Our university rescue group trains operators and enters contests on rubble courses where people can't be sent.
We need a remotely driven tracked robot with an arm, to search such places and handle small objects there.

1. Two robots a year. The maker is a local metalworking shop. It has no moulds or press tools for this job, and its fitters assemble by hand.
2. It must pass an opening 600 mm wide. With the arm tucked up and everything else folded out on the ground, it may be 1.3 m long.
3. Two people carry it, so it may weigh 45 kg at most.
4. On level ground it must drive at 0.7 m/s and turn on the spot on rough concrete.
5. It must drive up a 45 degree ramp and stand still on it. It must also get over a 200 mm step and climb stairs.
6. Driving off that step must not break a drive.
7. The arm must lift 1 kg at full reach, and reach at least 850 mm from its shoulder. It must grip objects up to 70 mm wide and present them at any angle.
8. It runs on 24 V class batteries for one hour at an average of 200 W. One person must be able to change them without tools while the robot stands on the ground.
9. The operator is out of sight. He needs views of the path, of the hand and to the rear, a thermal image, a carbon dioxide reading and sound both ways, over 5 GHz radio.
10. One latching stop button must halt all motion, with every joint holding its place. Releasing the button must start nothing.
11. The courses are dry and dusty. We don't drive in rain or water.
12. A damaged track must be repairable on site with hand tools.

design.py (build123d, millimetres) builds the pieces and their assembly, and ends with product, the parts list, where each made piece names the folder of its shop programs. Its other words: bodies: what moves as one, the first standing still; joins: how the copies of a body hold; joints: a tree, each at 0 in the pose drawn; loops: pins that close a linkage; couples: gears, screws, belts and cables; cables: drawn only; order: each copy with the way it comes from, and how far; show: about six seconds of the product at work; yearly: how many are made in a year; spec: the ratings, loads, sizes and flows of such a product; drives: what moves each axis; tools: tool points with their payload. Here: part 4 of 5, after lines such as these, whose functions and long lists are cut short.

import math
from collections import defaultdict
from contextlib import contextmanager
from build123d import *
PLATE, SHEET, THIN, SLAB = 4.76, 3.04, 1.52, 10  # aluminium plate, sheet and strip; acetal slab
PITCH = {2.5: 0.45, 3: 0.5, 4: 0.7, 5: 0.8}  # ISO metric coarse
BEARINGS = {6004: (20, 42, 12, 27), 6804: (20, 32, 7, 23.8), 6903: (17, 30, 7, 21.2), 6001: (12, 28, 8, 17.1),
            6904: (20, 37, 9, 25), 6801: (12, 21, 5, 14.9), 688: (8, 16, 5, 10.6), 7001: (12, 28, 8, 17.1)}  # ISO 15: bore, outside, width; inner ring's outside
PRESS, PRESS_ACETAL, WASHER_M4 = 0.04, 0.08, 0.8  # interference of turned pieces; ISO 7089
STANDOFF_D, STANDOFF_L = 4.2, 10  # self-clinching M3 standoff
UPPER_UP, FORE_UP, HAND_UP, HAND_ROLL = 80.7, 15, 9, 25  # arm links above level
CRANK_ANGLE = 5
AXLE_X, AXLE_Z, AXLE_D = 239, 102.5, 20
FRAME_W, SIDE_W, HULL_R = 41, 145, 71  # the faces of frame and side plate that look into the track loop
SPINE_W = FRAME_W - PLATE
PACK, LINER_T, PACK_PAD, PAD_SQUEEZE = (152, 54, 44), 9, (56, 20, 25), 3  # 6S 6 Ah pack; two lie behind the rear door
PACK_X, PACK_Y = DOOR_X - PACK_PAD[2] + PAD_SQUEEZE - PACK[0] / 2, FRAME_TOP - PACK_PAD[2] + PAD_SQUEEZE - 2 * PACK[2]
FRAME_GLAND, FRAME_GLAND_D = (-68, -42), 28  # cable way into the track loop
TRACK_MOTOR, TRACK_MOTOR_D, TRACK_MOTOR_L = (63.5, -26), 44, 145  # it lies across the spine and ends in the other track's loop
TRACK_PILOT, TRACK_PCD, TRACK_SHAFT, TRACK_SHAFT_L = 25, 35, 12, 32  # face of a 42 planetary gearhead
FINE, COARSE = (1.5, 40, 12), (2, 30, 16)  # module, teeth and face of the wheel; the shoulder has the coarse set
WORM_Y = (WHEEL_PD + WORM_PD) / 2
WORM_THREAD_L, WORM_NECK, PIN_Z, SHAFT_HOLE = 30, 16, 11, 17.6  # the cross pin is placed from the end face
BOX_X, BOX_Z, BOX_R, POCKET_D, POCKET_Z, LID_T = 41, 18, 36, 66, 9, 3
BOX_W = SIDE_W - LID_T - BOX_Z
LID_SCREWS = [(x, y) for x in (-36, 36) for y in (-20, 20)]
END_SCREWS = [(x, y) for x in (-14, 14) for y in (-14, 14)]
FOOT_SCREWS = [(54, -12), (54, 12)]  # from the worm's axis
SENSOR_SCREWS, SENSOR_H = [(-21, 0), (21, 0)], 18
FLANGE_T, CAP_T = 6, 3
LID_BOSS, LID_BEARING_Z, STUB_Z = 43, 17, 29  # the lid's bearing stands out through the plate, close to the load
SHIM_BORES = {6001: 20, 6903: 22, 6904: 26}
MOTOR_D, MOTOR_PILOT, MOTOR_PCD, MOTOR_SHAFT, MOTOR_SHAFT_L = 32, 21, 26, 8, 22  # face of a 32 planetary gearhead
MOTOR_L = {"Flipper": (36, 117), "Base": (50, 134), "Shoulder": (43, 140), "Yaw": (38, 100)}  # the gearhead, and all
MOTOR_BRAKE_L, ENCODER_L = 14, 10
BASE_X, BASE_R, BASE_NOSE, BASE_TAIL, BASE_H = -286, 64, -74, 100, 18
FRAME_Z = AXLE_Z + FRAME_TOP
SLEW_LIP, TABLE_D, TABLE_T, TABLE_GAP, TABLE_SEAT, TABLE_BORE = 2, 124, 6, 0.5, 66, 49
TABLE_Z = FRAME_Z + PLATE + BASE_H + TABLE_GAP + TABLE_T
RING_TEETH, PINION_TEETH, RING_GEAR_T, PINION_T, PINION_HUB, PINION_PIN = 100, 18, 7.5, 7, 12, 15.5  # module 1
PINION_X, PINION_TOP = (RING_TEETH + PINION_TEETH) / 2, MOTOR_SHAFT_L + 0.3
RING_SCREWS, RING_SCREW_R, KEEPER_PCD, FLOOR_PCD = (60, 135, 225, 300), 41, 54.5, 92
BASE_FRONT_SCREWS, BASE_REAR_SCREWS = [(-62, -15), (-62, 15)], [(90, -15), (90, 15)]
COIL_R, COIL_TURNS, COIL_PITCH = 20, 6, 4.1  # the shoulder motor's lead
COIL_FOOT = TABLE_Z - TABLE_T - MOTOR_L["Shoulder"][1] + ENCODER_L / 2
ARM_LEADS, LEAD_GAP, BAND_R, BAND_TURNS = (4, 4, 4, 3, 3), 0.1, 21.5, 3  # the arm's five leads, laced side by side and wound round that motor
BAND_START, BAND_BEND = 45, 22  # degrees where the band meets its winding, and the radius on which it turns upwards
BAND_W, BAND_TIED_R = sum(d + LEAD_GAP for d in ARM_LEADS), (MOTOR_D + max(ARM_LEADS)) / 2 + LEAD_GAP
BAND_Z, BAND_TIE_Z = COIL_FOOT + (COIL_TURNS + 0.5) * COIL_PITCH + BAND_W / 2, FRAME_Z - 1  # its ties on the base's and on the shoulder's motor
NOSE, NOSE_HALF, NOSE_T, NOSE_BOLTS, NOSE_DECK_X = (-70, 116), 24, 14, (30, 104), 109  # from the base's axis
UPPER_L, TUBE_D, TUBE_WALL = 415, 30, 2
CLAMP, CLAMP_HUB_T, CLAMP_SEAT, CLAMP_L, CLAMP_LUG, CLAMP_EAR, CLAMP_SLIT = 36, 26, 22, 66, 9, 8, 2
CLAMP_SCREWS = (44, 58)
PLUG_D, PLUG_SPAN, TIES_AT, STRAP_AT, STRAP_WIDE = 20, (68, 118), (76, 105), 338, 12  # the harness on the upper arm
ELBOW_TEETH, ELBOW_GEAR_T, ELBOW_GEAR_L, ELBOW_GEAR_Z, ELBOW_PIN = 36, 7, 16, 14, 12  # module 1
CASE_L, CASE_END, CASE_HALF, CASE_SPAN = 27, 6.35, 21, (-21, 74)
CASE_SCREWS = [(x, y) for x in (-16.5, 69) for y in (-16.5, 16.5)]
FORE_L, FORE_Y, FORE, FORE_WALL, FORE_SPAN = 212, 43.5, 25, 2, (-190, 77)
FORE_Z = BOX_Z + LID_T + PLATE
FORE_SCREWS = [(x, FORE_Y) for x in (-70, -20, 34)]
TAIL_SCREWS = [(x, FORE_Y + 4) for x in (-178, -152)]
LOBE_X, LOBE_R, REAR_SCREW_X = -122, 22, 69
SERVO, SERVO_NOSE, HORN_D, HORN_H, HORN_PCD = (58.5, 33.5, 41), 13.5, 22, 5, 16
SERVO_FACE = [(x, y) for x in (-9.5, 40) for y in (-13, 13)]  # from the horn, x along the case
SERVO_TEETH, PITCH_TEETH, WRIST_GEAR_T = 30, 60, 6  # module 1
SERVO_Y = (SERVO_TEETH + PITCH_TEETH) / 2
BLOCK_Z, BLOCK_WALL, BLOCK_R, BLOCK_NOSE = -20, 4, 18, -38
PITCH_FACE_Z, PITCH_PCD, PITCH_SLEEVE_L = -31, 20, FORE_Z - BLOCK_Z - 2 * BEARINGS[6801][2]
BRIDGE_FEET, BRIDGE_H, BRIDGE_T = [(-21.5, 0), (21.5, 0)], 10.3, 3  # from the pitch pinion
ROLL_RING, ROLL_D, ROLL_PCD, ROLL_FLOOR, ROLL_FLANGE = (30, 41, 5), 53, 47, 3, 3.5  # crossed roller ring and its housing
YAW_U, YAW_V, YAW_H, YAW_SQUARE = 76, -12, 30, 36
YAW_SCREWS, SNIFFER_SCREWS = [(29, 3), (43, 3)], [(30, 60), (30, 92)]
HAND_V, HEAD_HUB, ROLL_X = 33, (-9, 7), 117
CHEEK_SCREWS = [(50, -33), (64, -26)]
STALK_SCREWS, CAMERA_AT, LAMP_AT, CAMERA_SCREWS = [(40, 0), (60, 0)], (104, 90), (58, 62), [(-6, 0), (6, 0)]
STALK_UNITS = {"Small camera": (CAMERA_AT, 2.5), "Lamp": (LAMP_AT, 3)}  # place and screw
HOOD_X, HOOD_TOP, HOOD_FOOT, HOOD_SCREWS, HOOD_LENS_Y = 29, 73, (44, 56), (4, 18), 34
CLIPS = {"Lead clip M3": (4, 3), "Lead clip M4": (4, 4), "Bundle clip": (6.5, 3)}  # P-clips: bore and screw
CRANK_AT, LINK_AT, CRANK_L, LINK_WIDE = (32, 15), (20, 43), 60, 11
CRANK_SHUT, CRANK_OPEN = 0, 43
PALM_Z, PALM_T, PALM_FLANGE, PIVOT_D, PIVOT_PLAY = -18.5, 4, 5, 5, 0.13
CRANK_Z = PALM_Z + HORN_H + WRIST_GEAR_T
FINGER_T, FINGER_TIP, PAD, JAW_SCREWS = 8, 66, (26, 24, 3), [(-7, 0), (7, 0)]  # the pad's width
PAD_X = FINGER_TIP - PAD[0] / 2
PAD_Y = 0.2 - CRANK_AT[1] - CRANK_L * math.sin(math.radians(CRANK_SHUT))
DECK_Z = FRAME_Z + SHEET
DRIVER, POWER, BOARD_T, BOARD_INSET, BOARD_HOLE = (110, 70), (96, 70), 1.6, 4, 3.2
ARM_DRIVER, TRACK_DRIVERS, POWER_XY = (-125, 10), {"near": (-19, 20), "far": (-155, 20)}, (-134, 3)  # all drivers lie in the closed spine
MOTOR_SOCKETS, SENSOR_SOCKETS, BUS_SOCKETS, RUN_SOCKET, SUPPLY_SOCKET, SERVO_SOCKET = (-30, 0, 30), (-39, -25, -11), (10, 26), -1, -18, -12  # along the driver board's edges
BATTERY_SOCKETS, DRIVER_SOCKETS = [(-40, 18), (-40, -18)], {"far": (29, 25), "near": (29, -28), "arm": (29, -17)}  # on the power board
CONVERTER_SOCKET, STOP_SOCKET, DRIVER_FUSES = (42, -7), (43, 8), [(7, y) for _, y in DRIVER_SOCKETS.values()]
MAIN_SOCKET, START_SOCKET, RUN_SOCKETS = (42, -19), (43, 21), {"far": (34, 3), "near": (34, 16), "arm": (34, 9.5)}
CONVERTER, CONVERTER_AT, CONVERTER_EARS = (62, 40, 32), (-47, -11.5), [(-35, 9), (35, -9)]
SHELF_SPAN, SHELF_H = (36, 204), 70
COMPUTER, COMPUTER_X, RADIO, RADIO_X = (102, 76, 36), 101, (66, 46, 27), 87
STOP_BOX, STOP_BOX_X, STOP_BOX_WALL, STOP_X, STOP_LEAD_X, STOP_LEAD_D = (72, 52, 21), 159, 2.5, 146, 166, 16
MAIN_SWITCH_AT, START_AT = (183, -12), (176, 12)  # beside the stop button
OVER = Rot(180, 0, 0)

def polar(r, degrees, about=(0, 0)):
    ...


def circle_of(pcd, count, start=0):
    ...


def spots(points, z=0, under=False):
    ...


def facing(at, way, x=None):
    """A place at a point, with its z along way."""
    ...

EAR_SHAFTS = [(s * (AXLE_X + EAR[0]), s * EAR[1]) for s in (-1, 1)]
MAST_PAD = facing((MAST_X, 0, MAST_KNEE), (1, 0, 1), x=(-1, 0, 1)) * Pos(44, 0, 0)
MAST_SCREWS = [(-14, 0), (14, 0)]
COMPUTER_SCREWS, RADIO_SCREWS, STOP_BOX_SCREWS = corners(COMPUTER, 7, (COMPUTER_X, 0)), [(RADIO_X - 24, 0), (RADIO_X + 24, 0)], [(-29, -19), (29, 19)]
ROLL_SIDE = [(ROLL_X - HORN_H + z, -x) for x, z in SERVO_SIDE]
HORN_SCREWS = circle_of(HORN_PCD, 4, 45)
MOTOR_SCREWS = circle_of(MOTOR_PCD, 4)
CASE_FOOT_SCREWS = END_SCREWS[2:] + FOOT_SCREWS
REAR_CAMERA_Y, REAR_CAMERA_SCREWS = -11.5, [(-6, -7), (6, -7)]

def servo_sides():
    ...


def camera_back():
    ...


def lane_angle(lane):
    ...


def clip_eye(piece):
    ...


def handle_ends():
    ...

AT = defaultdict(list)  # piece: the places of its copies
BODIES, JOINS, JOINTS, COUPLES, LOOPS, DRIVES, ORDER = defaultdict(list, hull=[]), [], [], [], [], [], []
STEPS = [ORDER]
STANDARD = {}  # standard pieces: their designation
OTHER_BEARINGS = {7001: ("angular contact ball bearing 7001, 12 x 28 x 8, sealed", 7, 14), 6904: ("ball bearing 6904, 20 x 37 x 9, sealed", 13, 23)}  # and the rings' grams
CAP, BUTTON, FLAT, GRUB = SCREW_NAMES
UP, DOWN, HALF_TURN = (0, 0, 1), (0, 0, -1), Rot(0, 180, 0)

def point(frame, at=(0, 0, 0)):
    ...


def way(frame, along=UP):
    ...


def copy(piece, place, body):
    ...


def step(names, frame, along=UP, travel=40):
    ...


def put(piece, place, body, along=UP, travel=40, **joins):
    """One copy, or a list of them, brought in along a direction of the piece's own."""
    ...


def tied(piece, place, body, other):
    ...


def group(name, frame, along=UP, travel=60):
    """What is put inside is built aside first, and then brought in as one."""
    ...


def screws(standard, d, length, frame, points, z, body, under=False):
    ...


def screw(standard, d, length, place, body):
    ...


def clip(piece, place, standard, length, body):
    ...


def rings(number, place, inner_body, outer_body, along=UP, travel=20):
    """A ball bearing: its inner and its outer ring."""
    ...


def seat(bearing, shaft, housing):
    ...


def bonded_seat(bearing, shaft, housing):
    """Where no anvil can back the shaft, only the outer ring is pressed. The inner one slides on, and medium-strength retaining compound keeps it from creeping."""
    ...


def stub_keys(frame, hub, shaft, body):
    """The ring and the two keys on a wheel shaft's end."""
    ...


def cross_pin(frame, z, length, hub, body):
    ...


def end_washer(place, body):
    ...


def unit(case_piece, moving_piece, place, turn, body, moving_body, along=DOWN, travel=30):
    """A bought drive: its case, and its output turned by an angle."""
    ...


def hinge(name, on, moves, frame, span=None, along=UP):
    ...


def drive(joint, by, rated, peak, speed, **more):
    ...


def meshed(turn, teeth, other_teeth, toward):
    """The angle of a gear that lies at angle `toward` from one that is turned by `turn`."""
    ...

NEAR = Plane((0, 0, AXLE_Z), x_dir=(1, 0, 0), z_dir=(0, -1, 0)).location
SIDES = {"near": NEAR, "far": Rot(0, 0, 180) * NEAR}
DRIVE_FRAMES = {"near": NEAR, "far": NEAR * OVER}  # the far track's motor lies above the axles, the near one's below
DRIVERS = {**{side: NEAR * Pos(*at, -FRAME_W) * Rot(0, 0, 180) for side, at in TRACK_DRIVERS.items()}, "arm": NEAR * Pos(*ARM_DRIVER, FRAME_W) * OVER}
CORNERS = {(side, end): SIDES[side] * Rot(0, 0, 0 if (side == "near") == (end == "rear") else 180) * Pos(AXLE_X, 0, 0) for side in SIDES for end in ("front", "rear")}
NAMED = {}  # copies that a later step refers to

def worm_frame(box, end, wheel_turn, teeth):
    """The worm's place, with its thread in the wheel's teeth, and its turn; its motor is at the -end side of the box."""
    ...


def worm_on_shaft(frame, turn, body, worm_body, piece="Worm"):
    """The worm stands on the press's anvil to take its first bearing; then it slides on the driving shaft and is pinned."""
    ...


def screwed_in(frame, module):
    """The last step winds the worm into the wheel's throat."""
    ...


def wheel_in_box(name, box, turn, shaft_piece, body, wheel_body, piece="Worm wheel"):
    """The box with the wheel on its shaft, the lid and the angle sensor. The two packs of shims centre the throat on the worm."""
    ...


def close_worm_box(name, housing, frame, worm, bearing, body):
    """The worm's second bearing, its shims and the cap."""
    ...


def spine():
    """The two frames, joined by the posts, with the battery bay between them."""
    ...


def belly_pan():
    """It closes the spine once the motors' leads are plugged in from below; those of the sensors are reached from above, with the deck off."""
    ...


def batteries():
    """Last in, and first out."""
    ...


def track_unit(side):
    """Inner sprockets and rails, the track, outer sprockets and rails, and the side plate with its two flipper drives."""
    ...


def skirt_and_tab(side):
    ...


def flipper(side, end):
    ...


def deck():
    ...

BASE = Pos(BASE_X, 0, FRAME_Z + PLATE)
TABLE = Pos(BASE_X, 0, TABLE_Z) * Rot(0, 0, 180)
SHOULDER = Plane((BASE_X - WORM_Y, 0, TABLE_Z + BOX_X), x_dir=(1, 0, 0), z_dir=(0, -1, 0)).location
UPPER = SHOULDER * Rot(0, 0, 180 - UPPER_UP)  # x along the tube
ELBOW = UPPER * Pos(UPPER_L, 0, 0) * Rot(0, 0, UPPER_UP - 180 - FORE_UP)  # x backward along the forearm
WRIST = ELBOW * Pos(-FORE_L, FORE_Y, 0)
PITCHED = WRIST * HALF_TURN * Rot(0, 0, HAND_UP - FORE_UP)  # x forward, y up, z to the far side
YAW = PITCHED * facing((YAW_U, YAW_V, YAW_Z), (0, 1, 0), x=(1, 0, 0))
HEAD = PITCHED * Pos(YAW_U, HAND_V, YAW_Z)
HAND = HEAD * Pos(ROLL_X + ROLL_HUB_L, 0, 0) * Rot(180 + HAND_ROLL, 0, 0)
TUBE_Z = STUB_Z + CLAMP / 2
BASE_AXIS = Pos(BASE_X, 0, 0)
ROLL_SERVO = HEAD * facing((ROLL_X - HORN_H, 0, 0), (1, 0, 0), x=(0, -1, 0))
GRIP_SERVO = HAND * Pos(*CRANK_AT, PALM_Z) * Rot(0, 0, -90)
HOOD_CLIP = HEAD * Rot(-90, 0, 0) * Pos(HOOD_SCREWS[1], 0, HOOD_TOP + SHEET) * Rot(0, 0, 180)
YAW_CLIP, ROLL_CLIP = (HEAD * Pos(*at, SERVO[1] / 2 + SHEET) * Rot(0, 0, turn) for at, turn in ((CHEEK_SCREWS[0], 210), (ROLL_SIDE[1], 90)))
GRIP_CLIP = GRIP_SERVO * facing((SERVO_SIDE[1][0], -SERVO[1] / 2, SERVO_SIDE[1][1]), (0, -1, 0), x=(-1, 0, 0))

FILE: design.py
def arm_base():
    """Base, turntable and shoulder drive: one unit, whose two motors hang into the spine."""
    box, wheel_turn, (module, teeth, _) = SHOULDER * Rot(0, 0, -90), 270 - UPPER_UP, COARSE
    frame, turn = worm_frame(box, -1, wheel_turn, teeth)
    with group("arm base", BASE, travel=120):
        base = put("Arm base", BASE, "hull")
        races = [copy(f"Roller ring {race} race", BASE, body) for race, body in (("inner", "turntable"), ("outer", "hull"))]
        step(races, BASE, DOWN, 15)
        JOINS.append([races[1], base, "press"])
        at, pinion_turn = BASE * Pos(PINION_X, 0, -PLATE) * Rot(0, 0, 45), meshed(180, RING_TEETH, PINION_TEETH, 0) - 45
        place = at * Rot(0, 0, pinion_turn) * Pos(0, 0, PINION_TOP) * OVER
        with group("base motor", BASE, DOWN, 40):
            put("Base floor", BASE * Pos(0, 0, -PLATE), "hull")
            base_motor = unit("Base gearmotor", "Base motor shaft", at, pinion_turn, "hull", "base pinion")
            screws(FLAT, 3, 10, at, MOTOR_SCREWS, PLATE, "hull")
            with group("base pinion", BASE, travel=25):
                pinion = put("Base pinion", place, "base pinion")
                pinion_bearing = rings(6801, place * Pos(0, 0, PINION_T + 1), "base pinion", "hull")
            cross_pin(place, PINION_PIN, BEARINGS[6801][0], pinion, "base pinion")
        seat(pinion_bearing, pinion, base)
        screws(FLAT, 4, 12, BASE, circle_of(FLOOR_PCD, 4, 45), -PLATE, "hull", under=True)
        with group("turntable", BASE, travel=130):
            table = put("Turntable", TABLE, "turntable")
            put("Table grommet", TABLE, "turntable", travel=10, glue=table)
            ring = put("Ring gear", TABLE * Pos(0, 0, -TABLE_T - RING_GEAR_T), "turntable", DOWN)
            screws(FLAT, 4, 12, TABLE, [polar(RING_SCREW_R, a) for a in RING_SCREWS], 0, "turntable")
            motor = unit("Shoulder gearmotor", "Shoulder motor shaft", TABLE * Pos(0, 0, -TABLE_T), turn, "turntable", "shoulder worm", travel=50)
            screws(FLAT, 3, 12, TABLE, MOTOR_SCREWS, 0, "turntable")
            worm, bearing = worm_on_shaft(frame, turn, "turntable", "shoulder worm", "Shoulder worm")
            with group("shoulder box", box, (-1, 0, 0), 90):
                housing, NAMED["shoulder"], wheel = wheel_in_box("shoulder", box, wheel_turn, "Arm shaft", "turntable", "upper arm", "Shoulder wheel")
                screws(BUTTON, 4, 10, box, LID_SCREWS, BOX_Z + LID_T, "turntable")
            screwed_in(frame, module)
            screws(CAP, 4, 12, TABLE, END_SCREWS, -TABLE_T, "turntable", under=True)
            screws(FLAT, 4, 12, TABLE, FOOT_SCREWS, -TABLE_T, "turntable", under=True)
            close_worm_box("shoulder", housing, frame, worm, bearing, "turntable")
        put("Race keeper", TABLE * Pos(0, 0, FRAME_Z + PLATE - TABLE_Z) * OVER, "turntable", travel=100)
        screws(FLAT, 3, 8, BASE, circle_of(KEEPER_PCD, 4), -SHEET, "turntable", under=True)
        tied("Motor tie", Pos(BASE_X, 0, BAND_TIE_Z), "turntable", motor[0])
    put("Pinion cover", BASE * Pos(0, 0, BASE_H), "hull", (1, 0, 0), 12)
    screws(CAP, 5, 35, BASE, BASE_REAR_SCREWS, BASE_H + THIN, "hull")
    screws(CAP, 5, 30, BASE, BASE_FRONT_SCREWS, -PLATE - NOSE_T, "hull", under=True)
    tied("Cross tie", Pos(BASE_X + PINION_X, 0, BAND_Z), "hull", base_motor[0])
    hinge("base", "hull", "turntable", TABLE, [-180, 180])
    hinge("base pinion", "hull", "base pinion", at)
    # Straight back over the deck the arm meets the shelf at about 165 degrees; with the base turned it has all 180.
    hinge("shoulder", "turntable", "upper arm", SHOULDER, [-UPPER_UP, 180 - UPPER_UP], DOWN)
    COUPLES.append({"follows": "base pinion", "drive": "base", "ratio": -RING_TEETH / PINION_TEETH, "between": [pinion, ring]})
    COUPLES.append({"follows": "shoulder worm", "drive": "shoulder", "ratio": teeth, "between": [worm, wheel]})
    # 20 W through 270:1 and 100:18. The brake's 0.03 N m holds 45 N m; the stretched arm across a slope of 45 degrees asks for 29.
    drive("base", base_motor, 15, 25, 16.5, brake=True)
    drive("shoulder", motor, 40, 70, 14, brake=True)  # 60 W through 86:1 and 30:1


def upper_arm():
    stub_keys(UPPER, CLAMP_HUB_T, NAMED["shoulder"], "upper arm")
    with group("upper arm", UPPER, travel=40):
        tube = put("Upper tube", UPPER * facing((CLAMP_SEAT, 0, TUBE_Z), (1, 0, 0)), "upper arm")
        for place in (UPPER * Pos(0, 0, STUB_Z), UPPER * Pos(UPPER_L, 0, STUB_Z) * Rot(0, 0, 180)):
            put("Tube clamp", place, "upper arm", (-1, 0, 0), 50, clamp=tube)
            screws(CAP, 4, 16, place * facing((0, CLAMP_EAR, CLAMP + CLAMP_LUG / 2), (0, 1, 0), x=(1, 0, 0)), [(x, 0) for x in CLAMP_SCREWS], 0, "upper arm")
    end_washer(UPPER * Pos(0, 0, STUB_Z + CLAMP_HUB_T), "upper arm")
    along_tube = lambda x, y=0: UPPER * facing((x, y, TUBE_Z), (1, 0, 0), x=(0, 1, 0))
    plug = put("Harness plug", along_tube(PLUG_SPAN[0], -(TUBE_D + PLUG_D) / 2), "upper arm", (-1, 0, 0))
    for piece, x in (*(("Cable tie", x) for x in TIES_AT), ("Cable strap", STRAP_AT)):
        STEPS[-1].append({"put": [tie := copy(piece, along_tube(x), "upper arm")], "in_place": "tied"})
        JOINS.extend([tie, other, "tie"] for other in (tube, plug)[:1 + (piece == "Cable tie")])


def forearm():
    wheel_turn, (module, teeth, _) = FORE_UP - UPPER_UP, FINE
    frame, turn = worm_frame(ELBOW, 1, wheel_turn, teeth)
    floor = frame * Pos(0, 0, -BOX_X) * OVER
    lid, second = floor * Pos(0, 0, CASE_END + CASE_L), meshed(-turn, ELBOW_TEETH, ELBOW_TEETH, 0)
    tube = ELBOW * Pos(0, FORE_Y, FORE_Z + FORE / 2)

    def gear(at, body):
        name = put("Elbow gear", at * Pos(0, 0, ELBOW_GEAR_Z), body, UP if body == "elbow worm" else DOWN)
        cross_pin(at, ELBOW_GEAR_Z + ELBOW_PIN, WORM_NECK, name, body)
        return name

    with group("forearm", ELBOW, DOWN, 40):
        housing, shaft, wheel = wheel_in_box("elbow", ELBOW, wheel_turn, "Arm shaft", "forearm", "upper arm")
        with group("elbow worm", frame, DOWN, 90):
            put("Gear stub", floor * Rot(0, 0, -turn), "elbow worm")
            worm, bearing = worm_on_shaft(frame, turn, "forearm", "elbow worm")
        screwed_in(frame, module)
        put("Case floor", floor, "forearm")
        screws(FLAT, 4, 12, floor, CASE_FOOT_SCREWS, CASE_END, "forearm")
        first = gear(floor * Rot(0, 0, -turn), "elbow worm")
        put("Gear case", floor * Pos(0, 0, CASE_END), "forearm")
        with group("elbow motor", floor):
            put("Case lid", lid, "forearm")
            motor = unit("Elbow gearmotor", "Elbow motor shaft", lid * Pos(ELBOW_TEETH, 0, CASE_END) * OVER, -second, "forearm", "elbow motor")
            screws(CAP, 3, 12, lid * Pos(ELBOW_TEETH, 0, 0), MOTOR_SCREWS, 0, "forearm", under=True)
            driver = gear(floor * Pos(ELBOW_TEETH, 0, 0) * Rot(0, 0, second), "elbow motor")
        screws(CAP, 3, 38, lid, CASE_SCREWS, CASE_END, "forearm")
        close_worm_box("elbow", housing, frame, worm, bearing, "forearm")
        put("Elbow plate", ELBOW * Pos(0, 0, BOX_Z + LID_T), "forearm")
        screws(FLAT, 4, 16, ELBOW, LID_SCREWS, FORE_Z, "forearm")
        stub_keys(ELBOW * Rot(0, 0, wheel_turn), CLAMP_HUB_T, shaft, "upper arm")
    end_washer(ELBOW * Pos(0, 0, STUB_Z + CLAMP_HUB_T), "upper arm")
    put("Forearm tube", tube, "forearm")
    put("Tube bush", [ELBOW * p for p in spots(FORE_SCREWS + TAIL_SCREWS, FORE_Z + FORE_WALL)], "forearm")
    STANDARD["Washer"] = "ISO7089 M4"
    put("Washer", [ELBOW * p for p in spots(FORE_SCREWS, FORE_Z + FORE)], "forearm", travel=5)
    screws(BUTTON, 4, 30, ELBOW, FORE_SCREWS, FORE_Z + FORE + WASHER_M4, "forearm")
    plug = tube * facing((FORE_SPAN[1], 0, 0), (-1, 0, 0), x=(0, 0, 1))
    with group("rear camera", plug, DOWN, 25):
        put("End plug", plug, "forearm")
        put("Small camera", tube * Pos(FORE_SPAN[1] + 17, REAR_CAMERA_Y, -11), "forearm", (1, 0, 0))
        screws(CAP, 2.5, 10, plug * Pos(0, REAR_CAMERA_Y, 0), REAR_CAMERA_SCREWS, 0, "forearm")
    screw(BUTTON, 4, 10, tube * Pos(REAR_SCREW_X, 0, FORE / 2), "forearm")
    bent = UPPER_UP - FORE_UP
    hinge("elbow", "upper arm", "forearm", ELBOW, [bent - 170, bent], DOWN)
    hinge("elbow motor", "forearm", "elbow motor", frame * Pos(ELBOW_TEETH, 0, 0))
    COUPLES.append({"follows": "elbow worm", "drive": "elbow", "ratio": teeth, "between": [worm, wheel]})
    COUPLES.append({"follows": "elbow motor", "drive": "elbow worm", "ratio": -1, "between": [driver, first]})
    drive("elbow", motor, 18, 35, 16.5, brake=True)  # 30 W through 50:1 and 40:1


def wrist():
    half = SERVO[1] / 2
    gear_at, servo_at = PITCHED * Pos(0, 0, -BLOCK_Z), WRIST * Pos(0, SERVO_Y, BLOCK_Z + BLOCK_WALL) * OVER
    turn = meshed(HAND_UP - FORE_UP, PITCH_TEETH, SERVO_TEETH, 90) + 180
    with group("wrist block", WRIST, DOWN, 60):
        block = put("Wrist block", WRIST, "forearm")
        servo = unit("Braked servo", "Braked servo horn", servo_at, turn, "forearm", "pitch pinion", travel=50)
        screws(FLAT, 2.5, 8, servo_at, SERVO_FACE, BLOCK_WALL, "forearm")
        pinion = put("Servo gear", servo_at * Rot(0, 0, turn) * Pos(0, 0, HORN_H), "pitch pinion")
        screws(FLAT, 2.5, 10, servo_at * Rot(0, 0, turn), HORN_SCREWS, HORN_H + WRIST_GEAR_T, "pitch pinion")
        put("Pinion bridge", servo_at * Pos(0, 0, BLOCK_WALL), "forearm")
        screws(FLAT, 3, 14, servo_at, BRIDGE_FEET, BLOCK_WALL + BRIDGE_H, "forearm")
        bearings = [rings(6801, WRIST * Pos(0, 0, BLOCK_Z), "wrist", "forearm", DOWN)]
        gear = put("Pitch gear", gear_at, "wrist", travel=60)
        put("Pitch sleeve", WRIST * Pos(0, 0, BLOCK_Z + BEARINGS[6801][2]), "wrist", travel=50)
        bearings.append(rings(6801, WRIST * Pos(0, 0, FORE_Z - BEARINGS[6801][2]), "wrist", "forearm"))
        put("Wide washer", WRIST * Pos(0, 0, FORE_Z), "wrist")
        screw(BUTTON, 5, 10, WRIST * Pos(0, 0, FORE_Z + 1.2), "wrist")
    for bearing in bearings:
        seat(bearing, gear, block)
    put("Cable plate", ELBOW * Pos(0, 0, FORE_Z + FORE), "forearm")
    screws(BUTTON, 4, 40, ELBOW, TAIL_SCREWS, FORE_Z + FORE + SHEET, "forearm")
    plate = PITCHED * Pos(0, 0, -PITCH_FACE_Z)
    with group("yaw drive", PITCHED):
        put("Pitch plate", plate, "wrist")
        housing = put("Yaw block", YAW, "wrist", (0, -1, 0))
        screws(FLAT, 4, 16, plate, YAW_SCREWS, 0, "wrist", under=True)
        with group("yaw motor", YAW, DOWN, 60):
            put("Motor flange", YAW, "wrist")
            motor = unit("Yaw gearmotor", "Yaw motor shaft", YAW * Pos(0, 0, -FLANGE_T), 0, "wrist", "head")
            screws(FLAT, 3, 12, YAW, MOTOR_SCREWS, 0, "wrist")
            with group("yaw shaft with bearing", YAW, travel=40):
                shaft = put("Yaw shaft", YAW, "head")
                lower = rings(6001, YAW, "head", "wrist", DOWN)
            cross_pin(YAW, PIN_Z, WORM_NECK, shaft, "head")
        screws(CAP, 4, 12, YAW, END_SCREWS, -FLANGE_T, "wrist", under=True)
        seat(lower, shaft, housing)
        bonded_seat(rings(6001, YAW * Pos(0, 0, YAW_H - BEARINGS[6001][2]), "head", "wrist", travel=40), shaft, housing)
        put("Yaw cap", YAW * Pos(0, 0, YAW_H), "wrist")
        screws(BUTTON, 4, 10, YAW, END_SCREWS, YAW_H + SHEET, "wrist")
        put("Sniffer", plate * Pos(0, 0, PLATE), "wrist")
        screws(FLAT, 3, 10, plate, SNIFFER_SCREWS, 0, "wrist", under=True)
    screws(BUTTON, 4, 12, plate, circle_of(PITCH_PCD, 4, 45), PLATE, "wrist")
    head = put("Wrist head", HEAD, "head", (0, 1, 0))
    STANDARD["Dowel pin"] = "ISO2338 4x32"
    put("Dowel pin", HEAD * Pos(0, -1, -16), "head", press=head)
    with group("thermal camera", HEAD, (0, 1, 0), 70):
        upright = HEAD * Rot(-90, 0, 0)
        put("Camera hood", upright, "head")
        put("Thermal camera", upright, "head", (-1, 0, 0))
        screws(BUTTON, 3, 8, upright, [(HOOD_SCREWS[0], 0)], HOOD_TOP + SHEET, "head")
        clip("Bundle clip", HOOD_CLIP, BUTTON, 10, "head")
    screws(BUTTON, 3, 8, upright, [(x, 0) for x in HOOD_FOOT], HEAD_HUB[1] + SHEET, "head")
    put("Wrist cheek", HEAD * Pos(0, 0, half), "head")
    screws(BUTTON, 4, 10, HEAD, CHEEK_SCREWS[1:], half + SHEET, "head")
    clip("Lead clip M4", YAW_CLIP, BUTTON, 12, "head")
    roll = unit("Servo", "Servo horn", ROLL_SERVO, HAND_ROLL, "head", "hand", UP, 50)
    put("Wrist cheek", HEAD * Pos(0, 0, -half - SHEET), "head", DOWN)
    screws(BUTTON, 4, 10, HEAD, CHEEK_SCREWS, -half - SHEET, "head", under=True)
    screws(BUTTON, 3, 8, HEAD, ROLL_SIDE, -half - SHEET, "head", under=True)
    screws(BUTTON, 3, 8, HEAD, ROLL_SIDE[:1], half + SHEET, "head")
    clip("Lead clip M3", ROLL_CLIP, BUTTON, 10, "head")
    put("Roll housing", ROLL_SERVO, "head")
    screws(BUTTON, 2.5, 8, ROLL_SERVO, SERVO_FACE, ROLL_FLOOR, "head")
    horn = ROLL_SERVO * Pos(0, 0, HORN_H)
    with group("roll hub with ring", horn, travel=15):
        step(races := [copy(f"Roll ring {race} race", horn, body) for race, body in (("inner", "hand"), ("outer", "head"))], horn, travel=10)
        put("Roll hub", horn * Rot(0, 0, HAND_ROLL), "hand", press=races[0])
    put("Roll keeper", horn * Pos(0, 0, ROLL_RING[2]), "head")
    screws(BUTTON, 2.5, 8, horn, circle_of(ROLL_PCD, 4, 45), ROLL_RING[2] + THIN, "head")
    with group("camera stalk", HEAD, DOWN, 50):
        put("Camera stalk", stalk := HEAD * Pos(0, 0, -half - SHEET), "head")
        for piece, (at, d) in STALK_UNITS.items():
            put(piece, stalk * Pos(*at, SHEET), "head")
            screws(CAP, d, 8, stalk * Pos(*at), CAMERA_SCREWS, 0, "head", under=True)
    screws(BUTTON, 3, 8, stalk, STALK_SCREWS, 0, "head", under=True)
    level = FORE_UP - HAND_UP
    hinge("wrist pitch", "forearm", "wrist", PITCHED, [level - 100, level + 100])
    hinge("pitch pinion", "forearm", "pitch pinion", servo_at)
    hinge("wrist yaw", "wrist", "head", YAW, [-90, 90])
    hinge("hand roll", "head", "hand", ROLL_SERVO, [-180 - HAND_ROLL, 180 - HAND_ROLL])
    COUPLES.append({"follows": "pitch pinion", "drive": "wrist pitch", "ratio": -PITCH_TEETH / SERVO_TEETH, "between": [pinion, gear]})
    drive("wrist pitch", servo, 6, 18, 45, brake=True)  # the servo's 3.2 N m through 2:1
    drive("wrist yaw", motor, 4, 6, 90, brake=True)  # the brake's 0.03 N m holds 10 N m; hand and load ask for 3.8
    drive("hand roll", roll, 3, 10, 90)


def gripper():
    put("Palm", HAND, "hand", (1, 0, 0))
    screws(CAP, 2.5, 18, HAND * facing((PALM_FLANGE, 0, 0), (1, 0, 0), x=(0, 1, 0)), HORN_SCREWS, 0, "hand")
    servo = unit("Braked servo", "Braked servo horn", GRIP_SERVO, 90 + CRANK_ANGLE, "hand", "lower crank")
    screws(FLAT, 2.5, 8, GRIP_SERVO, SERVO_FACE, PALM_T, "hand")
    clip("Lead clip M3", GRIP_CLIP, CAP, 6, "hand")
    gears, pivot_z = [], CRANK_Z + SHEET + PIVOT_PLAY
    for s, name in ((1, "lower"), (-1, "upper")):
        crank, link, finger = f"{name} crank", f"{name} link", f"{name} finger"
        inner, outer = (HAND * Pos(x, s * y, 0) * Rot(0, 0, s * CRANK_ANGLE) for x, y in (CRANK_AT, LINK_AT))
        knuckle = inner * Pos(CRANK_L, 0, 0) * Rot(0, 0, -s * CRANK_ANGLE)
        gears.append(put("Servo gear" if s > 0 else "Finger gear", inner * Pos(0, 0, PALM_Z + HORN_H) * Rot(0, 0, 45 - 45 * s), crank))
        put("Finger crank", inner * Pos(0, 0, CRANK_Z), crank)
        screws(CAP, 2.5, 12 if s > 0 else 8, inner, HORN_SCREWS, CRANK_Z + SHEET, crank)
        if s < 0:
            put("Long pivot screw", inner * Pos(0, 0, PALM_Z + HORN_H - PIVOT_PLAY), "hand", travel=20)
        put("Finger link", outer * Pos(0, 0, CRANK_Z), link)
        put("Pivot screw", outer * Pos(0, 0, CRANK_Z - PIVOT_PLAY), "hand", travel=12)
        place = knuckle * Pos(0, 0, pivot_z + FINGER_T / 2) * Rot(90 - 90 * s, 0, 0) * Pos(0, 0, -FINGER_T / 2)
        with group(finger, place, (0, 0, s), 40):
            put("Finger", place, finger)
            jaw = put("Finger jaw", face := place * Pos(PAD_X, PAD_Y + PAD[2] + SHEET, FINGER_T / 2) * Rot(90, 0, 0), finger)
            screws(FLAT, 3, 8, face, JAW_SCREWS, SHEET, finger)
            put("Finger pad", face * Pos(0, 0, SHEET), finger, glue=jaw)
        put("Pivot screw", [p * Pos(CRANK_L, 0, pivot_z) * OVER for p in (inner, outer)], finger, travel=12)
        hinge("gripper" if s > 0 else crank, "hand", crank, inner, [CRANK_SHUT - CRANK_ANGLE, CRANK_OPEN - CRANK_ANGLE] if s > 0 else None)
        hinge(link, "hand", link, outer)
        hinge(finger, crank, finger, knuckle)
        LOOPS.append({"between": [link, finger], "at": point(outer, (CRANK_L, 0, pivot_z)), "axis": way(HAND)})
    COUPLES.append({"follows": "upper crank", "drive": "gripper", "ratio": -1, "between": gears[::-1]})
    drive("gripper", servo, 3.2, 10, 45, brake=True)  # 27 N on each finger without end; 40 N takes 4.8 N m, for short spells


spine()
for SIDE in SIDES:
    track_unit(SIDE)
    skirt_and_tab(SIDE)
for SIDE, END in CORNERS:
    flipper(SIDE, END)
arm_base()
belly_pan()
deck()
upper_arm()
forearm()
wrist()
gripper()
batteries()


# ================================================================ what each piece is
def threads(places, d, depth):
    """The tapped holes of a bought unit."""
    places = [Pos(*p) if isinstance(p, tuple) else p for p in places]
    return [{"male": False, "d": d, "pitch": PITCH[d], "from": point(p), "to": point(p, (0, 0, -depth))} for p in places]


def bought(name, finish, grams, tapped_holes=None, material=None):
    return {"bought": name, "finish": finish, "grams": grams, **({"threads": tapped_holes} if tapped_holes else {}), **({"material": material} if material else {})}


def gearmotor(use, name, grams, holes=threads(MOTOR_SCREWS, 3, 8), finish="black paint"):
    return {f"{use} gearmotor": bought(name, finish, grams - 10, holes), f"{use} motor shaft": bought(name, "steel", 10)}


AL, AL_HARD, AL_SHEET, STEEL, ACETAL = "aluminium 6061-T6", "aluminium 7075-T6", "aluminium 5052-H32", "steel C45", "acetal (POM)"
IVORY, BRIGHT, DARK = "#e6dfcc paint", "aluminium", "black anodised aluminium"
MADE = {
    (AL, IVORY): ["Side plate", "Skirt plate", "Guide tab", "Flipper inner plate", "Flipper outer plate", "Shelf"],
    (AL, BRIGHT): ["Near frame", "Far frame", "Cross bar", "Spine post", "Nose block", "Bearing housing", "Axle ring", "Sprocket sleeve", "Hub sleeve", "Pitch sleeve", "End washer",
                   "Tube bush", "Worm box", "Box lid", "Worm cap", "Motor flange", "Arm base", "Base floor", "Pinion cover", "Turntable", "Race keeper", "Tube clamp",
                   "Upper tube", "Elbow plate", "Case floor", "Gear case", "Case lid", "Forearm tube", "Cable plate", "End plug", "Wrist block", "Pitch plate",
                   "Yaw block", "Yaw cap", "Wrist cheek", "Camera stalk", "Palm", "Finger crank", "Finger link", "Finger", "Shelf post", "Tension bar", "Sprocket hub", "Motor plate",
                   "Yoke post", "Motor yoke", "Stub ring", "Roll housing", "Roll keeper", "Roll hub", "Finger jaw", "Main lug strip", "Flipper lug strip",
                   "Inner tab", "Rail sleeve"],
    (AL, DARK): ["Flipper spacer", "Wrist head"],
    (AL, "#8a7448 anodised aluminium"): ["Hub ring"],
    (AL_HARD, BRIGHT): ["Drive axle", "Idle axle", "Axle sprocket", "Ring gear", "Pitch gear", "Clutch plate"],
    (AL_HARD, DARK): ["Flipper hub", "Flipper sprocket"],
    (AL_SHEET, BRIGHT): ["Belly pan", "Battery strap", "Battery door", "Deck", "Camera mast", "Camera hood"],
    (STEEL, "blackened steel"): ["Motor sprocket", "Ear sprocket", "Base pinion", "Elbow gear", "Pinion bridge", "Tip ring", "Jack pad"],
    ("alloy steel 42CrMo4", "steel"): ["Worm", "Shoulder worm", "Ear shaft", "Arm shaft", "Gear stub", "Yaw shaft", "Tip axle"],
    ("brass C360", "brass"): ["Servo gear", "Finger gear"],
    (ACETAL, "black plastic"): ["Track sprocket", "Top rail", "Belly rail", "Middle rail", "Flipper guide"],
    (ACETAL, "#a9a8a0 plastic"): ["Skirt block"],
    (ACETAL, "#d8b640 plastic"): ["Tip wheel"],
    ("PA12", "black plastic"): ["Ear cover"],
    ("PA12", "white plastic"): ["Stop box"],
    ("rubber NR", "black rubber"): ["Main lug", "Flipper lug", "Finger pad"],
    ("foam", "black foam"): ["Battery pad", "Battery liner"],
    ("FR4", "green plastic"): ["Driver board", "Power board"],
}
SERVO_NAME, SLEW_NAME = "bus servo 24 V 272:1 with absolute encoder, 3.2 N m rated, 10 N m stall", "crossed roller ring 60 x 76 x 8"
BRAKED_NAME, ROLL_RING_NAME = SERVO_NAME + ", with spring-applied holding brake", "crossed roller ring 30 x 41 x 5"
SERVO_THREADS, HORN_THREADS = threads(SERVO_FACE, 2.5, 6) + threads(servo_sides(), 3, 6), threads(spots(HORN_SCREWS, HORN_H), 2.5, HORN_H - 0.1)
PIVOT_THREAD = [{"male": True, "d": 4, "pitch": PITCH[4], "from": [0, 0, 0], "to": [0, 0, -4.5]}]
BOUGHT = {
    "Main track": bought("flat-top plastic chain, 15 pitch, 104 wide, with guide tabs, 96 links", "#262626 plastic", 650, material="PP"),
    "Flipper track": bought("flat-top plastic chain, 15 pitch, 50 wide, with guide tabs, 64 links", "#1a1a1a plastic", 235, material="PP"),
    "Lug rivet": {**bought("blind rivet ISO 15978, countersunk, 3 x 8, grip 3.5 to 5", "aluminium", 0.2, material=AL_SHEET), "set": True},
    **{piece: bought(f"stock worm wheel, throated, aluminium bronze, module {module}, {teeth} teeth, bore 20 H7 with keyway", "bronze", grams)
       for piece, (module, teeth, _), grams in (("Worm wheel", FINE, 205), ("Shoulder wheel", COARSE, 265))},
    "Drive chain": bought("roller chain 06B-1, 62 links, closed by a riveted link", "blackened steel", 240),
    "Ear chain": bought("roller chain 06B-1, 54 links, closed by a riveted link", "blackened steel", 210),
    **gearmotor("Track", "DC motor 24 V 280 W, 775 size, with gearhead 43:1, spring-applied brake 0.4 N m and encoder", 890, threads(circle_of(TRACK_PCD, 4, 45), 4, 8)),
    **gearmotor("Flipper", "DC motor 24 V 90 W with gearhead 13:1 and encoder", 520),
    **gearmotor("Base", "DC motor 24 V 20 W with gearhead 270:1, spring-applied brake 0.03 N m and multi-turn absolute encoder", 435),
    **gearmotor("Shoulder", "DC motor 24 V 60 W with gearhead 86:1, spring-applied brake 0.1 N m and encoder", 520),
    **gearmotor("Elbow", "DC motor 24 V 30 W with gearhead 50:1, spring-applied brake 0.1 N m and encoder", 570),
    **gearmotor("Yaw", "servo motor 24 V 15 W with gearhead 330:1, spring-applied brake 0.03 N m, encoder and bus controller", 375, finish="#232a36 paint"),
    "Servo": bought(SERVO_NAME, "black plastic", 158, SERVO_THREADS),
    "Braked servo": bought(BRAKED_NAME, "black plastic", 193, SERVO_THREADS),
    "Servo horn": bought(SERVO_NAME, "aluminium", 7, HORN_THREADS),
    "Braked servo horn": bought(BRAKED_NAME, "aluminium", 7, HORN_THREADS),
    "Roll ring inner race": bought(ROLL_RING_NAME, "steel", 9),
    "Roll ring outer race": bought(ROLL_RING_NAME, "steel", 12),
    "Roller ring inner race": bought(SLEW_NAME, "steel", 40),
    "Roller ring outer race": bought(SLEW_NAME, "steel", 50),
    **{f"Bearing {number} {ring} ring": bought(name, "steel", grams) for number, (name, *both) in OTHER_BEARINGS.items() for ring, grams in zip(("inner", "outer"), both)},
    **{f"Shims {number}": bought(f"shim rings DIN 988, {bore} x {BEARINGS[number][1]}, 0.1 to 0.3", "steel", 0.9) for number, bore in SHIM_BORES.items()},
    "Thumb screw": bought("knurled thumb screw DIN 653 M5 x 10", "stainless steel", 11, [{"male": True, "d": 5, "pitch": PITCH[5], "from": [0, 0, 0], "to": [0, 0, -10]}]),
    "Door stud": bought("shoulder screw 6 x 1.8, M5", "stainless steel", 3.5, [{"male": True, "d": 5, "pitch": PITCH[5], "from": [0, 0, 0], "to": [0, 0, -8]}]),
    "Clutch lining": bought("friction lining for torque limiters, 88 x 62 x 1.5, dry", "#5a4a3a plastic", 8, material="phenolic laminate"),
    "Disc spring stack": bought("nine disc springs DIN 2093, 10 x 4.2 x 0.5, in three packs of three: 5.25 free, 750 N at 4.78", "blackened steel", 2.3, material="spring steel"),
    "Tip washer": bought("washer ISO 7093 M4", "blackened steel", 0.8),
    "Pivot screw": bought("shoulder screw 5 x 3.3, M4", "stainless steel", 2, PIVOT_THREAD),
    "Long pivot screw": bought("shoulder screw 5 x 9.3, M4", "stainless steel", 3, PIVOT_THREAD),
    "Wide washer": bought("washer ISO 7093 M5", "stainless steel", 1.5),
    "Angle sensor": bought("magnetic angle sensor 5 V, multi-turn absolute without a battery, RS-485", "black plastic", 18),
    "Battery": bought("lithium battery pack 22.2 V 6 Ah in a hard case, with XT60 socket, pull tab, protection circuit and thermistor", "#27408b plastic", 820, material="ABS"),
    "Converter": bought("DC converter 24 V to 12 V 60 W", "#2a4fa8 paint", 130),
    "Computer": bought("fanless computer 12 V 15 W, with inertial unit", "black paint", 330, threads(COMPUTER_SCREWS, 3, 7)),
    "Radio": bought("wireless bridge 5 GHz, 12 V 4 W", "#1c1f26 plastic", 70, threads(spots(RADIO_SCREWS, under=True), 3, 7)),
    "Stop button": bought("emergency stop switch, latching, 16 mm, two break contacts, 24 V 3 A", "#40181a plastic", 20, [{"male": True, "d": 16, "pitch": 1, "from": [0, 0, 0], "to": [0, 0, -16]}]),
    "Stop nut": bought("ring nut M16x1", "black plastic", 0.8, [{"male": False, "d": 16, "pitch": 1, "from": [0, 0, 0], "to": [0, 0, 4]}]),
    "Start button": bought("push button, momentary, 12 mm, two make contacts, 24 V 1 A", "white plastic", 6, [{"male": True, "d": 12, "pitch": 0.75, "from": [0, 0, 0], "to": [0, 0, -16]}]),
    "Start nut": bought("ring nut M12x0.75", "black plastic", 0.3, [{"male": False, "d": 12, "pitch": 0.75, "from": [0, 0, 0], "to": [0, 0, 3]}]),
    "Main switch": bought("toggle switch, one pole, 28 V 5 A", "black plastic", 5, [{"male": True, "d": 6, "pitch": 0.75, "from": [0, 0, 0], "to": [0, 0, 7]}]),
    "Switch nut": bought("panel nut M6x0.75", "stainless steel", 0.4, [{"male": False, "d": 6, "pitch": 0.75, "from": [0, 0, 0], "to": [0, 0, 2]}]),
    "Harness plug": bought("round connector pair, keyed, 24 poles, 8 A", "black plastic", 30),
    "Frame grommet": bought("rubber grommet for a 28 hole", "black rubber", 1.5, material="rubber EPDM"),
    "Shelf grommet": bought("rubber grommet for a 16 hole", "black rubber", 0.4, material="rubber EPDM"),
    "Front grommet": bought("rubber grommet strip, 128 long", "black rubber", 1.3, material="rubber EPDM"),
    "Rear grommet": bought("rubber grommet strip, 92 long", "black rubber", 1, material="rubber EPDM"),
    "Cable tie": bought("cable tie 4 wide", "black plastic", 0.8, material="PA6"),
    "Table grommet": bought("rubber cable sleeve 13 x 0.5, 9 long", "black rubber", 0.3, material="rubber EPDM"),
    "Motor tie": bought("cable tie 4 wide", "black plastic", 0.6, material="PA6"),
    "Cross tie": bought("two cable ties 4 wide, crossed", "black plastic", 0.9, material="PA6"),
    **{piece: bought(f"P-clip for cable {bore:g}, 8 wide, M{screw}, stainless steel with rounded edges", "stainless steel", 1.5, material="stainless steel 304") for piece, (bore, screw) in CLIPS.items()},
    "Cable strap": bought("hook and loop cable strap 12 wide", "#2a7fc0 plastic", 2, material="PA6"),
    "Handle": bought("bow handle, 64 centres, M5", "white paint", 28, threads(handle_ends(), 5, 10)),
    "Deck camera": bought("network camera 12 V 3 W, 120 degrees", "#3a3d44 plastic", 70, threads(MAST_SCREWS, 3, 7)),
    "Small camera": bought("camera 12 V 1 W", "black plastic", 16, threads(spots(CAMERA_SCREWS, under=True) + camera_back(), 2.5, 6)),
    "Thermal camera": bought("thermal camera 12 V 1 W", "black plastic", 55, threads(spots([(x, 0) for x in HOOD_SCREWS], HOOD_TOP), 3, 6)),

    "Lamp": bought("LED lamp 12 V 2 W", "black paint", 18, threads(spots(CAMERA_SCREWS, under=True), 3, 6)),
    "Sniffer": bought("sensor unit with network camera hub, lamp output, carbon dioxide sensor, microphone and speaker, 12 V 2 W", "#b8ab98 plastic", 50, threads(spots(SNIFFER_SCREWS, under=True), 3, 7)),
    **{piece: bought(f"parallel key DIN 6885 {form} {piece[len(kind):]}", "steel", round(math.prod(map(int, piece[len(kind):].split("x"))) * 0.0072, 1), material=STEEL)
       for kind, form in (("Key ", "A"), ("Stub key ", "AB")) for piece in AT if piece.startswith(kind)},
}
PIECES = {**{piece: {"folder": piece.lower().replace(" ", "_"), "material": material, "finish": finish} for (material, finish), pieces in MADE.items() for piece in pieces},
          **BOUGHT, **{piece: {"bought": name} for piece, name in STANDARD.items()}}

# ================================================================ cables
CABLES = []
BLACK, GREY, RED, WHITE = "black rubber", "#9a9a98 plastic", "#c0281e plastic", "white plastic"
WORLD = Pos()


def mark(body, at, along):
    return [body, [round(v, 2) for v in at], [round(v, 4) for v in along]]


def laid(d, *legs, bend=3.3):
    """A run by its corners, leg by leg as (body, frame, points); bend is their radius in diameters. A leg without a body hangs free: it is the slack at a joint."""
    marks = [(body, Vector(point(frame, at))) for body, frame, points in legs for at in points]
    ways = [(b[1] - a[1]).normalized() for a, b in zip(marks, marks[1:])]
    through = [(*marks[0], ways[0])]
    for (body, corner), a, b in zip(marks[1:], ways, ways[1:]):
        reach = max(bend * d * math.tan(math.radians(a.get_angle(b)) / 2), 2)
        through += [(body, corner - a * reach, a), (body, corner + b * reach, b)] * bool(body)
    through.append((*marks[-1], ways[-1]))
    return [mark(*each) for each in through]


def coiled(frame, stations):
    """A run that winds round a frame's z through stations (body, radius, degrees, z). A station without a body floats between the two sides of the joint."""
    through = []
    for (body, r, turn, z), before, after in zip(stations, [stations[0], *stations], [*stations[1:], stations[-1]]):
        out, on, rise = (b - a for a, b in zip(before[1:], after[1:]))
        at = frame * Rot(0, 0, turn)
        through += [mark(body, point(at, (r, 0, z)), way(at, Vector(out, r * math.radians(on), rise).normalized()))] * bool(body)
    return through


def winding(first, second, turns, r, start, z, pitch):
    """The stations of a loose coil between two bodies; negative turns run clockwise."""
    half = round(3 * abs(turns))
    return [(body, r, start + 180 * turns * k / half, z + pitch * abs(turns) * k / half / 2) for k, body in enumerate([first] * half + [None] + [second] * half)]


def lead(d, finish, *runs):
    CABLES.append({"d": d, "finish": finish, "through": [each for run in runs for each in run]})


def cable(d, finish, *legs, **more):
    lead(d, finish, laid(d, *legs, **more))


def in_clip(body, piece, place, along, across=(0, 0)):
    """The leg through a clip, with corners at these distances from its middle."""
    return body, place * Pos(*clip_eye(piece)), [(x, *across) for x in along]


def fixed(*points):
    return "hull", WORLD, points


def shifted(points, x=0, y=0, z=0):
    return [(p[0] + x, p[1] + y, p[2] + z) for p in points]


PLUG_Z = STANDOFF_L + BOARD_T + 4  # the middle of a socket at a board's edge
POWER_AT = Pos(*POWER_XY, FRAME_Z + STANDOFF_L + BOARD_T)
PLUGS = {name: board_at * Pos(0, 0, PLUG_Z) for name, board_at in DRIVERS.items()}
COMPUTER_FRONT, COMPUTER_Z, CONVERTER_TOP = COMPUTER_X - COMPUTER[0] / 2, DECK_Z + SHELF_H - COMPUTER[2] / 2, DECK_Z + CONVERTER[2]
XT60_PITCH = 7.2


def socket(board_at, x, edge, out, *more):
    """The leg that leaves a socket in a driver board's long edge."""
    return "hull", board_at, [(x, edge * (DRIVER[1] / 2 - 1), 0), (x, edge * (DRIVER[1] / 2 + out), 0), *((x, edge * (DRIVER[1] / 2 + out), z) for z in more)]


def from_power(at, height, rise):
    return "hull", POWER_AT, [(*at, height), (*at, rise)]


def from_computer(y):
    """The leg that leaves a socket in the computer's front, between the tracks."""
    return fixed((COMPUTER_FRONT, y, COMPUTER_Z), (COMPUTER_FRONT - 23, y, COMPUTER_Z))


def power_leads():
    over_packs, behind_packs = AXLE_Z + PACK_Y + 2 * PACK[2] + 5, PACK_X + PACK[0] / 2
    for s, finish in ((-1, RED), (1, BLACK)):
        pole = s * XT60_PITCH / 2
        for k, (x, y) in enumerate(BATTERY_SOCKETS):
            z, lane = AXLE_Z + PACK_Y + (0.5 + k) * PACK[2], 23.4 - 7.4 * k + 1.85 * s
            cable(3.5, finish, from_power((x, y + pole), 15, 46),
                  fixed((-75, lane, 249), (-44, lane, 249), (-44, lane, over_packs), (behind_packs + 14, lane, over_packs), (behind_packs + 14, lane, z), (behind_packs, lane, z)))
        inlet, slot = [(DRIVER[0] / 2 - 1, SUPPLY_SOCKET + pole, 0)], -56 - 2 * s
        for (name, (x, y)), lane, rise in zip(DRIVER_SOCKETS.items(), (30, 25.4, 15), (32, 39, 35)):
            behind = shifted(inlet, x=(17 - 2 * s if name == "arm" else 18 + 2 * s))
            bx, by, _ = point(PLUGS[name], behind[0])
            below = [(slot, lane, 165)] if name == "arm" else [(slot, lane, 173 + 2 * s), (bx, by, 173 + 2 * s)]
            cable(3.5, finish, from_power((x + pole, y), 15, rise - 2 * s), fixed((slot, lane, POWER_AT.position.Z + rise - 2 * s), *below), ("hull", PLUGS[name], behind + inlet))
        cable(2, finish, from_power((CONVERTER_SOCKET[0], CONVERTER_SOCKET[1] + 2 * s), 9, 31), fixed((-71, 2 * s - 26.5, 234), (-71, 2 * s - 26.5, CONVERTER_TOP)))
        cable(2, finish, fixed((COMPUTER_FRONT, s - 26, COMPUTER_Z), (2 * s - 24, s - 26, COMPUTER_Z), (2 * s - 24, s - 26, CONVERTER_TOP)))


def stop_leads():
    """From the power board to the three switches in the stop box, and a run line to each driver."""
    floor = DECK_Z + SHELF_H + SHEET
    ends = {MAIN_SOCKET: (MAIN_SWITCH_AT[0] - 6.4, MAIN_SWITCH_AT[1] + 2), STOP_SOCKET: (STOP_X + 7.9, 0), START_SOCKET: polar(5.9, 230, START_AT)}
    for k, ((at, end), turn) in enumerate(zip(ends.items(), (-60, 180, 60))):
        hole = polar(2.4, turn, (STOP_LEAD_X, 0))
        cable(3.5, WHITE, from_power(at, 6, 27 - 4 * k),
              fixed(*shifted([(-80, 39, 231), (-20, 39, 212), (20, 22, 208), (*hole, 208)], z=-4 * k), (*hole, floor + 1), (*end, floor + 8)))
    for (name, at), lane, z in zip(RUN_SOCKETS.items(), (15, 22, 18.5), (168, 168, 160)):
        x, y, _ = point(PLUGS[name], (RUN_SOCKET, 0, 0))
        cable(2.5, WHITE, from_power(at, 6, 15), fixed((-66, lane, POWER_AT.position.Z + 15), (-66, lane, z), (x, y, z)), ("hull", PLUGS[name], [(RUN_SOCKET, 1 - DRIVER[1] / 2, 0)]))


def into(leg):
    """The same leg, as the end of a lead."""
    body, frame, points = leg
    return body, frame, points[::-1]


def data_leads():
    first, second = BUS_SOCKETS
    cable(3, GREY, socket(PLUGS["arm"], first, -1, 11), fixed((27, -22, 158), (27, -22, 210)), into(from_computer(-17)))
    cable(3, GREY, socket(PLUGS["arm"], second, -1, 11, 22), into(socket(PLUGS["far"], second, -1, 10, 20)))
    cable(3, GREY, socket(PLUGS["far"], first, -1, 10, 20), into(socket(PLUGS["near"], second, -1, 10, 20)))
    cable(3, GREY, from_computer(6), fixed((27, 6, 280), (RADIO_X - RADIO[0] / 2, 6, 280)))
    cable(3, GREY, from_computer(25), ("hull", Pos(0, 0, DECK_Z) * MAST_PAD, [(-10, -30, -19), (-10, -18, -19)]))


def track_loop_leads(side):
    """A side's driver runs its two flippers, and the track motor that ends in its loop. The plugs pass the frame's grommet while the side plate still stands off."""
    frame, board_at, (mx, my), tail = DRIVE_FRAMES[side], PLUGS[side], TRACK_MOTOR, TRACK_MOTOR_L - FRAME_W - 5
    sense, (gx, gy) = 1 if side == "near" else -1, FRAME_GLAND
    through = lambda x, y, *both: ("hull", NEAR, [(gx + x, gy + y, sense * w) for w in both])
    drop = TRACK_DRIVERS[side][1] - DRIVER[1] / 2 - gy
    cable(6.5, BLACK, socket(board_at, MOTOR_SOCKETS[2], 1, drop + 6), through(0, -6, 8, tail), ("hull", frame, [(*polar(15, 190, (mx, -my)), tail)]))
    for s, x, (ex, ey), pin in zip((-1, 1), MOTOR_SOCKETS, EAR_SHAFTS, SENSOR_SOCKETS):
        cable(4, BLACK, socket(board_at, x, 1, drop - 3 + 2 * s), through(-6 * s * sense, 1, 12 - 3 * s, 72 - 6 * s),
              ("hull", frame, [(-36 * s, ey + s * WORM_Y, w) for w in (88, BOX_W - MOTOR_D / 2)]))
        lane = 2 * s + 4 * sense + 4
        cable(3, GREY, socket(board_at, pin, -1, 10, SPINE_W - PLUG_Z + PLATE + lane), ("hull", NEAR, [(gx + 3 * s, 60, lane)]), through(3 * s, 7.5, sense * lane, 58),
              ("hull", frame, [(-10, -3, 58), (20, -3, 77), (90, -3, 77)] * (s > 0) + [(ex, ey, 77 - 12 * (s < 0)), (ex, ey, BOX_W - BOX_Z - SENSOR_H)]))


def base_leads():
    """Through the spine to the two motors that hang under the arm's base."""
    pinion, tail, r = (BASE_X + PINION_X, 0), FRAME_Z - MOTOR_L["Base"][1] + ENCODER_L / 2, MOTOR_D / 2 - 3
    cable(4, BLACK, socket(PLUGS["arm"], MOTOR_SOCKETS[0], 1, 15), fixed((*polar(r, -25, pinion), tail)))
    cable(3, GREY, socket(PLUGS["arm"], SENSOR_SOCKETS[0], -1, 11), fixed((-198, 0, 158), (-198, 0, tail), (*polar(r, 0, pinion), tail)))
    # The shoulder's motor turns with the table. Its lead is a coiled cord round the motor's lower end.
    top, foot, axis = COIL_FOOT + COIL_TURNS * COIL_PITCH, COIL_FOOT, (BASE_X, 0)
    cable(4, BLACK, socket(PLUGS["arm"], MOTOR_SOCKETS[1], 1, 24), fixed((-253, -24, 53), (-253, -24, top), (BASE_X, -COIL_R, top)))
    quarters = 4 * COIL_TURNS
    fall = (top - foot) / quarters
    for k in range(1, quarters + 1):
        along = Vector(*polar(COIL_R * math.pi / 2, 180 - 90 * k), -fall).normalized()
        CABLES[-1]["through"].append(mark("hull" if k < quarters else "turntable", (*polar(COIL_R, -90 - 90 * k, axis), top - k * fall), along))
    CABLES[-1]["through"].append(mark("turntable", (*polar(r, 165, axis), foot), (*polar(1, 50), 0)))


def base_band(lane):
    """One lead's winding round the shoulder's motor, from the cross tie up to the motor tie. It tightens or opens as the base turns."""
    turns = BAND_TURNS + (lane_angle(BAND_BEND) - BAND_START) / 360
    through = coiled(BASE_AXIS, winding("hull", "turntable", turns, BAND_R, BAND_START, BAND_Z + lane, BAND_W))
    for slope, lift in ((45, 1.3), (90, 0)):
        back, down = polar(BAND_BEND - lane, 90 - slope)
        at = BASE_AXIS * Rot(0, 0, lane_angle(BAND_BEND - back))
        through.append(mark("turntable", point(at, (BAND_TIED_R + lift, 0, BAND_Z + turns * BAND_W + BAND_BEND - down)), way(at, Vector(-lift / 6, *polar(1, slope)).normalized())))
    return through
